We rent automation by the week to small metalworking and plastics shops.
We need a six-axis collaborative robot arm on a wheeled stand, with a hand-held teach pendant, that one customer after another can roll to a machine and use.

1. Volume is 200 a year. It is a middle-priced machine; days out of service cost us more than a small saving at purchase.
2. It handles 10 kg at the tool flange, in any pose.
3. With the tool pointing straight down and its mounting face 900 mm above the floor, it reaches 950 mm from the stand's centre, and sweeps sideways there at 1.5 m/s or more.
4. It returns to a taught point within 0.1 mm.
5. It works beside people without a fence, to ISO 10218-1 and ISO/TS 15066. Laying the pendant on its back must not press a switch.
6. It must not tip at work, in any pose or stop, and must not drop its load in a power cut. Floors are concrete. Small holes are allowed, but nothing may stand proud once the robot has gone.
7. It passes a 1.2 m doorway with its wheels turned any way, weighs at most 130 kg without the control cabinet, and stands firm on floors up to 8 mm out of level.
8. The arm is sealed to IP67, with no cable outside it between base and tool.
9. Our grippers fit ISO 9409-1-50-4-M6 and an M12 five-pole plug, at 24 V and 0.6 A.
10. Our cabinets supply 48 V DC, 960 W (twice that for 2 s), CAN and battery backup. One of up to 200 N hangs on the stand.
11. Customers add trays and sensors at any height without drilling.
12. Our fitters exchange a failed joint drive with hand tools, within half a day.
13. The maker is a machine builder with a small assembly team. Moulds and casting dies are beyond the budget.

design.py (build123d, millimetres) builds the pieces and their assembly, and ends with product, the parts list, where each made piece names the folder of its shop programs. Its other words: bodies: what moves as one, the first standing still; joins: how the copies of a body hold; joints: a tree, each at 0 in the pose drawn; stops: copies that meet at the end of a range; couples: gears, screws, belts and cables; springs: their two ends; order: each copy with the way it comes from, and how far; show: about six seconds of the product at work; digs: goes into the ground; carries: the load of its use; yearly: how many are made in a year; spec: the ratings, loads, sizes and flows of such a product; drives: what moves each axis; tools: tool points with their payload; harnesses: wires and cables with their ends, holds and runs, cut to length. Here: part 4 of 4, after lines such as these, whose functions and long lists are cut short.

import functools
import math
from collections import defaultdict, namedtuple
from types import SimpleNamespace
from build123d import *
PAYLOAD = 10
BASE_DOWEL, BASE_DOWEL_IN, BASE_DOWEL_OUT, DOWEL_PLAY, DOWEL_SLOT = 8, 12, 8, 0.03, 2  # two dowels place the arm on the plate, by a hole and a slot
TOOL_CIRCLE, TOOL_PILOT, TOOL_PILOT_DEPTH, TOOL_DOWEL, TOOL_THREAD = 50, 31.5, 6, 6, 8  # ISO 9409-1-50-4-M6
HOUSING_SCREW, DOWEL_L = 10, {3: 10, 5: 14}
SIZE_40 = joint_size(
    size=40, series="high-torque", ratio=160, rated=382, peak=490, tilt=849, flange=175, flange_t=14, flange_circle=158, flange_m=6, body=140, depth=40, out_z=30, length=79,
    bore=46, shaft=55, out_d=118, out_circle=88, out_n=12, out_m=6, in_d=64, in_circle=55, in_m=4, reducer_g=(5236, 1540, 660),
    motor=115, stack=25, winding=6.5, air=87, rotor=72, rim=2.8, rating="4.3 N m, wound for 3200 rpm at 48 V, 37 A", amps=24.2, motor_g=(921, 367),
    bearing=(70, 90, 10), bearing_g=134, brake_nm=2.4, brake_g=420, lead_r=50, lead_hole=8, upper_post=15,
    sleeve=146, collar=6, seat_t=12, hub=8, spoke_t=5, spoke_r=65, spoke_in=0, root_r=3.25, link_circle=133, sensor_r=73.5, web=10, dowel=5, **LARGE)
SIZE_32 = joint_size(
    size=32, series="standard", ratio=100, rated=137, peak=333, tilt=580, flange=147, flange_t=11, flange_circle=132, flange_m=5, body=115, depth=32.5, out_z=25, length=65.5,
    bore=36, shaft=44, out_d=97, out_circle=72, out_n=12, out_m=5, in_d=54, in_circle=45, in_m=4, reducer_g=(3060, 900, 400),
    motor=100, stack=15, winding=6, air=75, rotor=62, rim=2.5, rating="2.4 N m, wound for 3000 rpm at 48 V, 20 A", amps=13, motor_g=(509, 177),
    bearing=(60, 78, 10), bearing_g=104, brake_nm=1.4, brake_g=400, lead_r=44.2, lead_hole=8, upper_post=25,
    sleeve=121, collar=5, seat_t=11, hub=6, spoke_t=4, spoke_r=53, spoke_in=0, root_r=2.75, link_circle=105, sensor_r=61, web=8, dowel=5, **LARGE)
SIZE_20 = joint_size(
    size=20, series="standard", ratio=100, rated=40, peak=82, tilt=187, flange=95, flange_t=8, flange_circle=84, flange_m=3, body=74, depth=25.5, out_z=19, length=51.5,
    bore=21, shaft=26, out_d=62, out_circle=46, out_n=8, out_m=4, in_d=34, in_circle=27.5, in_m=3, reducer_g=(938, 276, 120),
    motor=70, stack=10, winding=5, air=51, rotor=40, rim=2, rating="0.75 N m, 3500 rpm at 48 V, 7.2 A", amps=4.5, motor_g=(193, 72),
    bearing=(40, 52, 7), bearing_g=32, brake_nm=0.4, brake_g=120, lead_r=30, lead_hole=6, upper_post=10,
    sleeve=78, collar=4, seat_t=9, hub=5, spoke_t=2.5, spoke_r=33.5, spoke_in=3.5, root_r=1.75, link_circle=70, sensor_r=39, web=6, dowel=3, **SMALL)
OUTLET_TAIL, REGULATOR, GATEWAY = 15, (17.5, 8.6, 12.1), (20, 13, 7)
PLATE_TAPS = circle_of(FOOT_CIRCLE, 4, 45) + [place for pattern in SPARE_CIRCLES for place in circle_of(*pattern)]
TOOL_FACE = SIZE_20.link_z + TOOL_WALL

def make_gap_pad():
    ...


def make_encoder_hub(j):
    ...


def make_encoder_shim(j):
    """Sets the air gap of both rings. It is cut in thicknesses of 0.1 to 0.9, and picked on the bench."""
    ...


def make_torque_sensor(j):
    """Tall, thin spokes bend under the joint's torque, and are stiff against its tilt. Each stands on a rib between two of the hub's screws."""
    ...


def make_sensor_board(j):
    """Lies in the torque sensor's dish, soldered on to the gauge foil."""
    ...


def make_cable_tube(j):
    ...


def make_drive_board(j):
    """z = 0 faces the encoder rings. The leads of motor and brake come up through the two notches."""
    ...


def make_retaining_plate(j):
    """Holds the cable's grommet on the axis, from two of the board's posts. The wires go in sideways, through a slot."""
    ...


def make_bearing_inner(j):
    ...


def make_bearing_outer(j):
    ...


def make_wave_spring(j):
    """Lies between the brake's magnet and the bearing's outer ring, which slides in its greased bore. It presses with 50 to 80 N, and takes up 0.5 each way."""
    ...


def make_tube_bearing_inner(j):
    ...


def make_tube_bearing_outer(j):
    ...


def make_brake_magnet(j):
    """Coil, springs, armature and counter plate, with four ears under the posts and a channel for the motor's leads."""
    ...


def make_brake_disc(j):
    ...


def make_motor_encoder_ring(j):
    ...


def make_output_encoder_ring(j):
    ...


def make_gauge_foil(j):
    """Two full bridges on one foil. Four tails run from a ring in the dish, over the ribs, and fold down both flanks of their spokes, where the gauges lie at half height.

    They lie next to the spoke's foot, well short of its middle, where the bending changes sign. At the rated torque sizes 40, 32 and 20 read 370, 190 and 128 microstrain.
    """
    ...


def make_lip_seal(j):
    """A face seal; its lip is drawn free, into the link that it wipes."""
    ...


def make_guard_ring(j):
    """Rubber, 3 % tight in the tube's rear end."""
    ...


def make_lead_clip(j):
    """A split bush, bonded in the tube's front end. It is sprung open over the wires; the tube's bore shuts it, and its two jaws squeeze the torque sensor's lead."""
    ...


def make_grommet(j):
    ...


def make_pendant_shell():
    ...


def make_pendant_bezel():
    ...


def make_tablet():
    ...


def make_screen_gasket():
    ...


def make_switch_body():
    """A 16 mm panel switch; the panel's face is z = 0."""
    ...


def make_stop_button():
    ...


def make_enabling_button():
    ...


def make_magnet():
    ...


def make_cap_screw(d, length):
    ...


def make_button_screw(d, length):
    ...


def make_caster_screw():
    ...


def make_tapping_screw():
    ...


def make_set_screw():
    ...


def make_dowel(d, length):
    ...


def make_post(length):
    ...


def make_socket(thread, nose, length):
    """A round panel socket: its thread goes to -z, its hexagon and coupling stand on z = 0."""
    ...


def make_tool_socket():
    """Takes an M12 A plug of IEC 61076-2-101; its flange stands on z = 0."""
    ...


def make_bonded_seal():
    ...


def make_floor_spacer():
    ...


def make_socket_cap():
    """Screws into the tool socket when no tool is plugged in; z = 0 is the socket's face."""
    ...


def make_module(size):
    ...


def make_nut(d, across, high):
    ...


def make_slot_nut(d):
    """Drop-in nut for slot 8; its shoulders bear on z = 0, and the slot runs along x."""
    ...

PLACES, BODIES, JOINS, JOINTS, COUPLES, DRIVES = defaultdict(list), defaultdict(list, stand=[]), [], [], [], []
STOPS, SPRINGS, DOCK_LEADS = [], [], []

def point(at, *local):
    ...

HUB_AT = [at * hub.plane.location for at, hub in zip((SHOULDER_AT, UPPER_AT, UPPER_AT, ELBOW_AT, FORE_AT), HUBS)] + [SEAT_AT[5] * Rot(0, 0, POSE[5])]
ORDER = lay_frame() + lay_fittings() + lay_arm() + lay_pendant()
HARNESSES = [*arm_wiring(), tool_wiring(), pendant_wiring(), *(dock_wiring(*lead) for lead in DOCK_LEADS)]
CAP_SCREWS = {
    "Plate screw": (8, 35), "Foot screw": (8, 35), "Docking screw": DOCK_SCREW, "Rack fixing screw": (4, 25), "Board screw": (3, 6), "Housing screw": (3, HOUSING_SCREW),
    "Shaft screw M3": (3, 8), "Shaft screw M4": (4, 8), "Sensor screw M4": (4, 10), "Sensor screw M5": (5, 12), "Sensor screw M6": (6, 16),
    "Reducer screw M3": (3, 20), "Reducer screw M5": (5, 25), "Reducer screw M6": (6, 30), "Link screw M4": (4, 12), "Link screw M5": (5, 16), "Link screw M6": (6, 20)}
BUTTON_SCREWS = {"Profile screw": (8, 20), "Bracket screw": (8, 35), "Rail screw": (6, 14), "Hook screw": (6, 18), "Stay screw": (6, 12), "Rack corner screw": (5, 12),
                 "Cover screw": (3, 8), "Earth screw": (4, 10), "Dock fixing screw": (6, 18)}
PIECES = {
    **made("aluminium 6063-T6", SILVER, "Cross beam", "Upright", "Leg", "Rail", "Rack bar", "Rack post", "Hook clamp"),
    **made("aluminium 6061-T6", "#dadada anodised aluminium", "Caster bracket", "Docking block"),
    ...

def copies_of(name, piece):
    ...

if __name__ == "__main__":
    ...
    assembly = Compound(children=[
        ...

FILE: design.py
        *copies_of("Bearing inner ring 32", make_bearing_inner(SIZE_32)),  # Bearing inner ring 32
        *copies_of("Bearing inner ring 20", make_bearing_inner(SIZE_20)),  # Bearing inner ring 20
        *copies_of("Bearing outer ring 40", make_bearing_outer(SIZE_40)),  # Bearing outer ring 40
        *copies_of("Bearing outer ring 32", make_bearing_outer(SIZE_32)),  # Bearing outer ring 32
        *copies_of("Bearing outer ring 20", make_bearing_outer(SIZE_20)),  # Bearing outer ring 20
        *copies_of("Wave spring 40", make_wave_spring(SIZE_40)),  # Wave spring 40
        *copies_of("Wave spring 32", make_wave_spring(SIZE_32)),  # Wave spring 32
        *copies_of("Base brake magnet", make_brake_magnet(SIZE_32)),  # Base brake magnet
        *copies_of("Base brake disc", make_brake_disc(SIZE_32)),  # Base brake disc
        *copies_of("Brake magnet 40", make_brake_magnet(SIZE_40)),  # Brake magnet 40
        *copies_of("Brake magnet 32", make_brake_magnet(SIZE_32)),  # Brake magnet 32
        *copies_of("Brake magnet 20", make_brake_magnet(SIZE_20)),  # Brake magnet 20
        *copies_of("Brake disc 40", make_brake_disc(SIZE_40)),  # Brake disc 40
        *copies_of("Brake disc 32", make_brake_disc(SIZE_32)),  # Brake disc 32
        *copies_of("Brake disc 20", make_brake_disc(SIZE_20)),  # Brake disc 20
        *copies_of("Motor encoder ring 40", make_motor_encoder_ring(SIZE_40)),  # Motor encoder ring 40
        *copies_of("Motor encoder ring 32", make_motor_encoder_ring(SIZE_32)),  # Motor encoder ring 32
        *copies_of("Motor encoder ring 20", make_motor_encoder_ring(SIZE_20)),  # Motor encoder ring 20
        *copies_of("Encoder hub 40", make_encoder_hub(SIZE_40)),  # Encoder hub 40
        *copies_of("Encoder hub 32", make_encoder_hub(SIZE_32)),  # Encoder hub 32
        *copies_of("Encoder hub 20", make_encoder_hub(SIZE_20)),  # Encoder hub 20
        *copies_of("Encoder shim 40", make_encoder_shim(SIZE_40)),  # Encoder shim 40
        *copies_of("Encoder shim 32", make_encoder_shim(SIZE_32)),  # Encoder shim 32
        *copies_of("Encoder shim 20", make_encoder_shim(SIZE_20)),  # Encoder shim 20
        *copies_of("Torque sensor 40", make_torque_sensor(SIZE_40)),  # Torque sensor 40
        *copies_of("Torque sensor 32", make_torque_sensor(SIZE_32)),  # Torque sensor 32
        *copies_of("Torque sensor 20", make_torque_sensor(SIZE_20)),  # Torque sensor 20
        *copies_of("Gauge foil 40", make_gauge_foil(SIZE_40)),  # Gauge foil 40
        *copies_of("Gauge foil 32", make_gauge_foil(SIZE_32)),  # Gauge foil 32
        *copies_of("Gauge foil 20", make_gauge_foil(SIZE_20)),  # Gauge foil 20
        *copies_of("Cable tube 40", make_cable_tube(SIZE_40)),  # Cable tube 40
        *copies_of("Cable tube 32", make_cable_tube(SIZE_32)),  # Cable tube 32
        *copies_of("Cable tube 20", make_cable_tube(SIZE_20)),  # Cable tube 20
        *copies_of("Lip seal 40", make_lip_seal(SIZE_40)),  # Lip seal 40
        *copies_of("Lip seal 32", make_lip_seal(SIZE_32)),  # Lip seal 32
        *copies_of("Lip seal 20", make_lip_seal(SIZE_20)),  # Lip seal 20
        *copies_of("Large drive board", make_drive_board(SIZE_32)),  # Large drive board
        *copies_of("Small drive board", make_drive_board(SIZE_20)),  # Small drive board
        *copies_of("Large retaining plate", make_retaining_plate(SIZE_32)),  # Large retaining plate
        *copies_of("Small retaining plate", make_retaining_plate(SIZE_20)),  # Small retaining plate
        *copies_of("Large grommet", make_grommet(SIZE_32)),  # Large grommet
        *copies_of("Small grommet", make_grommet(SIZE_20)),  # Small grommet
        *copies_of("Large output encoder ring", make_output_encoder_ring(SIZE_32)),  # Large output encoder ring
        *copies_of("Small output encoder ring", make_output_encoder_ring(SIZE_20)),  # Small output encoder ring
        *copies_of("Large tube bearing inner ring", make_tube_bearing_inner(SIZE_32)),  # Large tube bearing inner ring
        *copies_of("Small tube bearing inner ring", make_tube_bearing_inner(SIZE_20)),  # Small tube bearing inner ring
        *copies_of("Large tube bearing outer ring", make_tube_bearing_outer(SIZE_32)),  # Large tube bearing outer ring
        *copies_of("Small tube bearing outer ring", make_tube_bearing_outer(SIZE_20)),  # Small tube bearing outer ring
        *copies_of("Large sensor board", make_sensor_board(SIZE_32)),  # Large sensor board
        *copies_of("Small sensor board", make_sensor_board(SIZE_20)),  # Small sensor board
        *copies_of("Gap pad", make_gap_pad()),  # Gap pad
        *copies_of("Large guard ring", make_guard_ring(SIZE_32)),  # Large guard ring
        *copies_of("Small guard ring", make_guard_ring(SIZE_20)),  # Small guard ring
        *copies_of("Large lead clip", make_lead_clip(SIZE_32)),  # Large lead clip
        *copies_of("Small lead clip", make_lead_clip(SIZE_20)),  # Small lead clip
        *copies_of("Base socket", make_socket(20, 23, 24)),  # Base socket
        *copies_of("Tool socket", make_tool_socket()),  # Tool socket
        *copies_of("Pendant shell", make_pendant_shell()),  # Pendant shell
        *copies_of("Pendant bezel", make_pendant_bezel()),  # Pendant bezel
        *copies_of("Tablet", make_tablet()),  # Tablet
        *copies_of("Pendant magnet", make_magnet()),  # Pendant magnet
        *copies_of("Pendant socket", make_socket(16, 14, 12)),  # Pendant socket
        *copies_of("Emergency stop", make_switch_body()),  # Emergency stop
        *copies_of("Emergency stop button", make_stop_button()),  # Emergency stop button
        *copies_of("Enabling switch", make_switch_body()),  # Enabling switch
        *copies_of("Enabling switch button", make_enabling_button()),  # Enabling switch button
        *copies_of("Panel nut", make_nut(16, 19, 3)),  # Panel nut
        *copies_of("Switch nut", make_nut(16, 18, 3)),  # Switch nut
        *copies_of("Screen gasket", make_screen_gasket()),  # Screen gasket
        *copies_of("Bonded seal", make_bonded_seal()),  # Bonded seal
        *copies_of("Floor spacer", make_floor_spacer()),  # Floor spacer
        *copies_of("Socket cap", make_socket_cap()),  # Socket cap
        *copies_of("Tool regulator", make_module(REGULATOR)),  # Tool regulator
        *copies_of("Tool gateway", make_module(GATEWAY)),  # Tool gateway
        *copies_of("Earth nut", make_nut(4, 7, 3.2)),  # Earth nut
        *copies_of("Pendant screw", make_tapping_screw()),  # Pendant screw
        *copies_of("Caster screw", make_caster_screw()),  # Caster screw
        *copies_of("Slot nut M6", make_slot_nut(6)),  # Slot nut M6
        *copies_of("Slot nut M4", make_slot_nut(4)),  # Slot nut M4
        *copies_of("Bracket dowel", make_dowel(8, 24)),  # Bracket dowel
        *copies_of("Base dowel", make_dowel(BASE_DOWEL, BASE_DOWEL_IN + BASE_DOWEL_OUT)),  # Base dowel
        *copies_of("Link dowel 5", make_dowel(5, DOWEL_L[5])),  # Link dowel 5
        *copies_of("Link dowel 3", make_dowel(3, DOWEL_L[3])),  # Link dowel 3
        *copies_of("Tube screw", make_set_screw()),  # Tube screw
        *copies_of("Housing screw", make_cap_screw(*CAP_SCREWS["Housing screw"])),  # Housing screw
        *copies_of("Post 10", make_post(10)),  # Post 10
        *copies_of("Post 15", make_post(15)),  # Post 15
        *copies_of("Post 20", make_post(20)),  # Post 20
        *copies_of("Post 25", make_post(25)),  # Post 25
        *copies_of("Plate screw", make_cap_screw(*CAP_SCREWS["Plate screw"])),  # Plate screw
        *copies_of("Foot screw", make_cap_screw(*CAP_SCREWS["Foot screw"])),  # Foot screw
        *copies_of("Rack fixing screw", make_cap_screw(*CAP_SCREWS["Rack fixing screw"])),  # Rack fixing screw
        *copies_of("Cover screw", make_button_screw(*BUTTON_SCREWS["Cover screw"])),  # Cover screw
        *copies_of("Earth screw", make_button_screw(*BUTTON_SCREWS["Earth screw"])),  # Earth screw
        *copies_of("Board screw", make_cap_screw(*CAP_SCREWS["Board screw"])),  # Board screw
        *copies_of("Shaft screw M3", make_cap_screw(*CAP_SCREWS["Shaft screw M3"])),  # Shaft screw M3
        *copies_of("Shaft screw M4", make_cap_screw(*CAP_SCREWS["Shaft screw M4"])),  # Shaft screw M4
        *copies_of("Sensor screw M4", make_cap_screw(*CAP_SCREWS["Sensor screw M4"])),  # Sensor screw M4
        *copies_of("Sensor screw M5", make_cap_screw(*CAP_SCREWS["Sensor screw M5"])),  # Sensor screw M5
        *copies_of("Sensor screw M6", make_cap_screw(*CAP_SCREWS["Sensor screw M6"])),  # Sensor screw M6
        *copies_of("Reducer screw M3", make_cap_screw(*CAP_SCREWS["Reducer screw M3"])),  # Reducer screw M3
        *copies_of("Reducer screw M5", make_cap_screw(*CAP_SCREWS["Reducer screw M5"])),  # Reducer screw M5
        *copies_of("Reducer screw M6", make_cap_screw(*CAP_SCREWS["Reducer screw M6"])),  # Reducer screw M6
        *copies_of("Link screw M4", make_cap_screw(*CAP_SCREWS["Link screw M4"])),  # Link screw M4
        *copies_of("Link screw M5", make_cap_screw(*CAP_SCREWS["Link screw M5"])),  # Link screw M5
        *copies_of("Link screw M6", make_cap_screw(*CAP_SCREWS["Link screw M6"])),  # Link screw M6
        *copies_of("Profile screw", make_button_screw(*BUTTON_SCREWS["Profile screw"])),  # Profile screw
        *copies_of("Bracket screw", make_button_screw(*BUTTON_SCREWS["Bracket screw"])),  # Bracket screw
        *copies_of("Rail screw", make_button_screw(*BUTTON_SCREWS["Rail screw"])),  # Rail screw
        *copies_of("Hook screw", make_button_screw(*BUTTON_SCREWS["Hook screw"])),  # Hook screw
        *copies_of("Stay screw", make_button_screw(*BUTTON_SCREWS["Stay screw"])),  # Stay screw
        *copies_of("Rack corner screw", make_button_screw(*BUTTON_SCREWS["Rack corner screw"])),  # Rack corner screw
    ])

product = {
    "name": "Collaborative arm on a mobile profile column",
    "yearly": 200,
    "pieces": PIECES,
    "bodies": BODIES,
    "joins": JOINS,
    "joints": JOINTS,
    "stops": STOPS,
    "springs": SPRINGS,
    "digs": ["Docking screw-1", "Docking screw-2"],  # into the floor's anchors
    "couples": COUPLES,
    "drives": DRIVES,
    "tools": [{"on": "Tool flange-1", "at": point(HUB_AT[5], 0, 0, TOOL_FACE), "payload_kg": PAYLOAD}],
    "harnesses": HARNESSES,
    "order": ORDER,
    "show": [
        {"move": {"J1": 20, "J2": -60, "J3": -5, "J4": -23, "J5": -10, "J6": -120}, "seconds": 1.8},
        {"move": {"J2": -25, "J3": -20, "J5": 35}, "seconds": 1.4},
        {"move": {"J1": 195, "J4": 70, "J6": 120}, "seconds": 2.2},
        {"move": {"J2": -55, "J3": 0, "J4": -23, "J5": -10}, "seconds": 1.3},
        {"move": {"J1": 0, "J2": 0, "J3": 0, "J4": 0, "J5": 0, "J6": 0}, "seconds": 2.4}],
    "carries": [{"on": ["Rack bar-2"], "newtons": 200}],  # the controller, where one is hung on the column
    "spec": {"grams": 104000, "volts": 48, "watts": 960, "ip": 67, "mates": [["Tool flange-1", f"PCD {TOOL_CIRCLE}"]]},
}
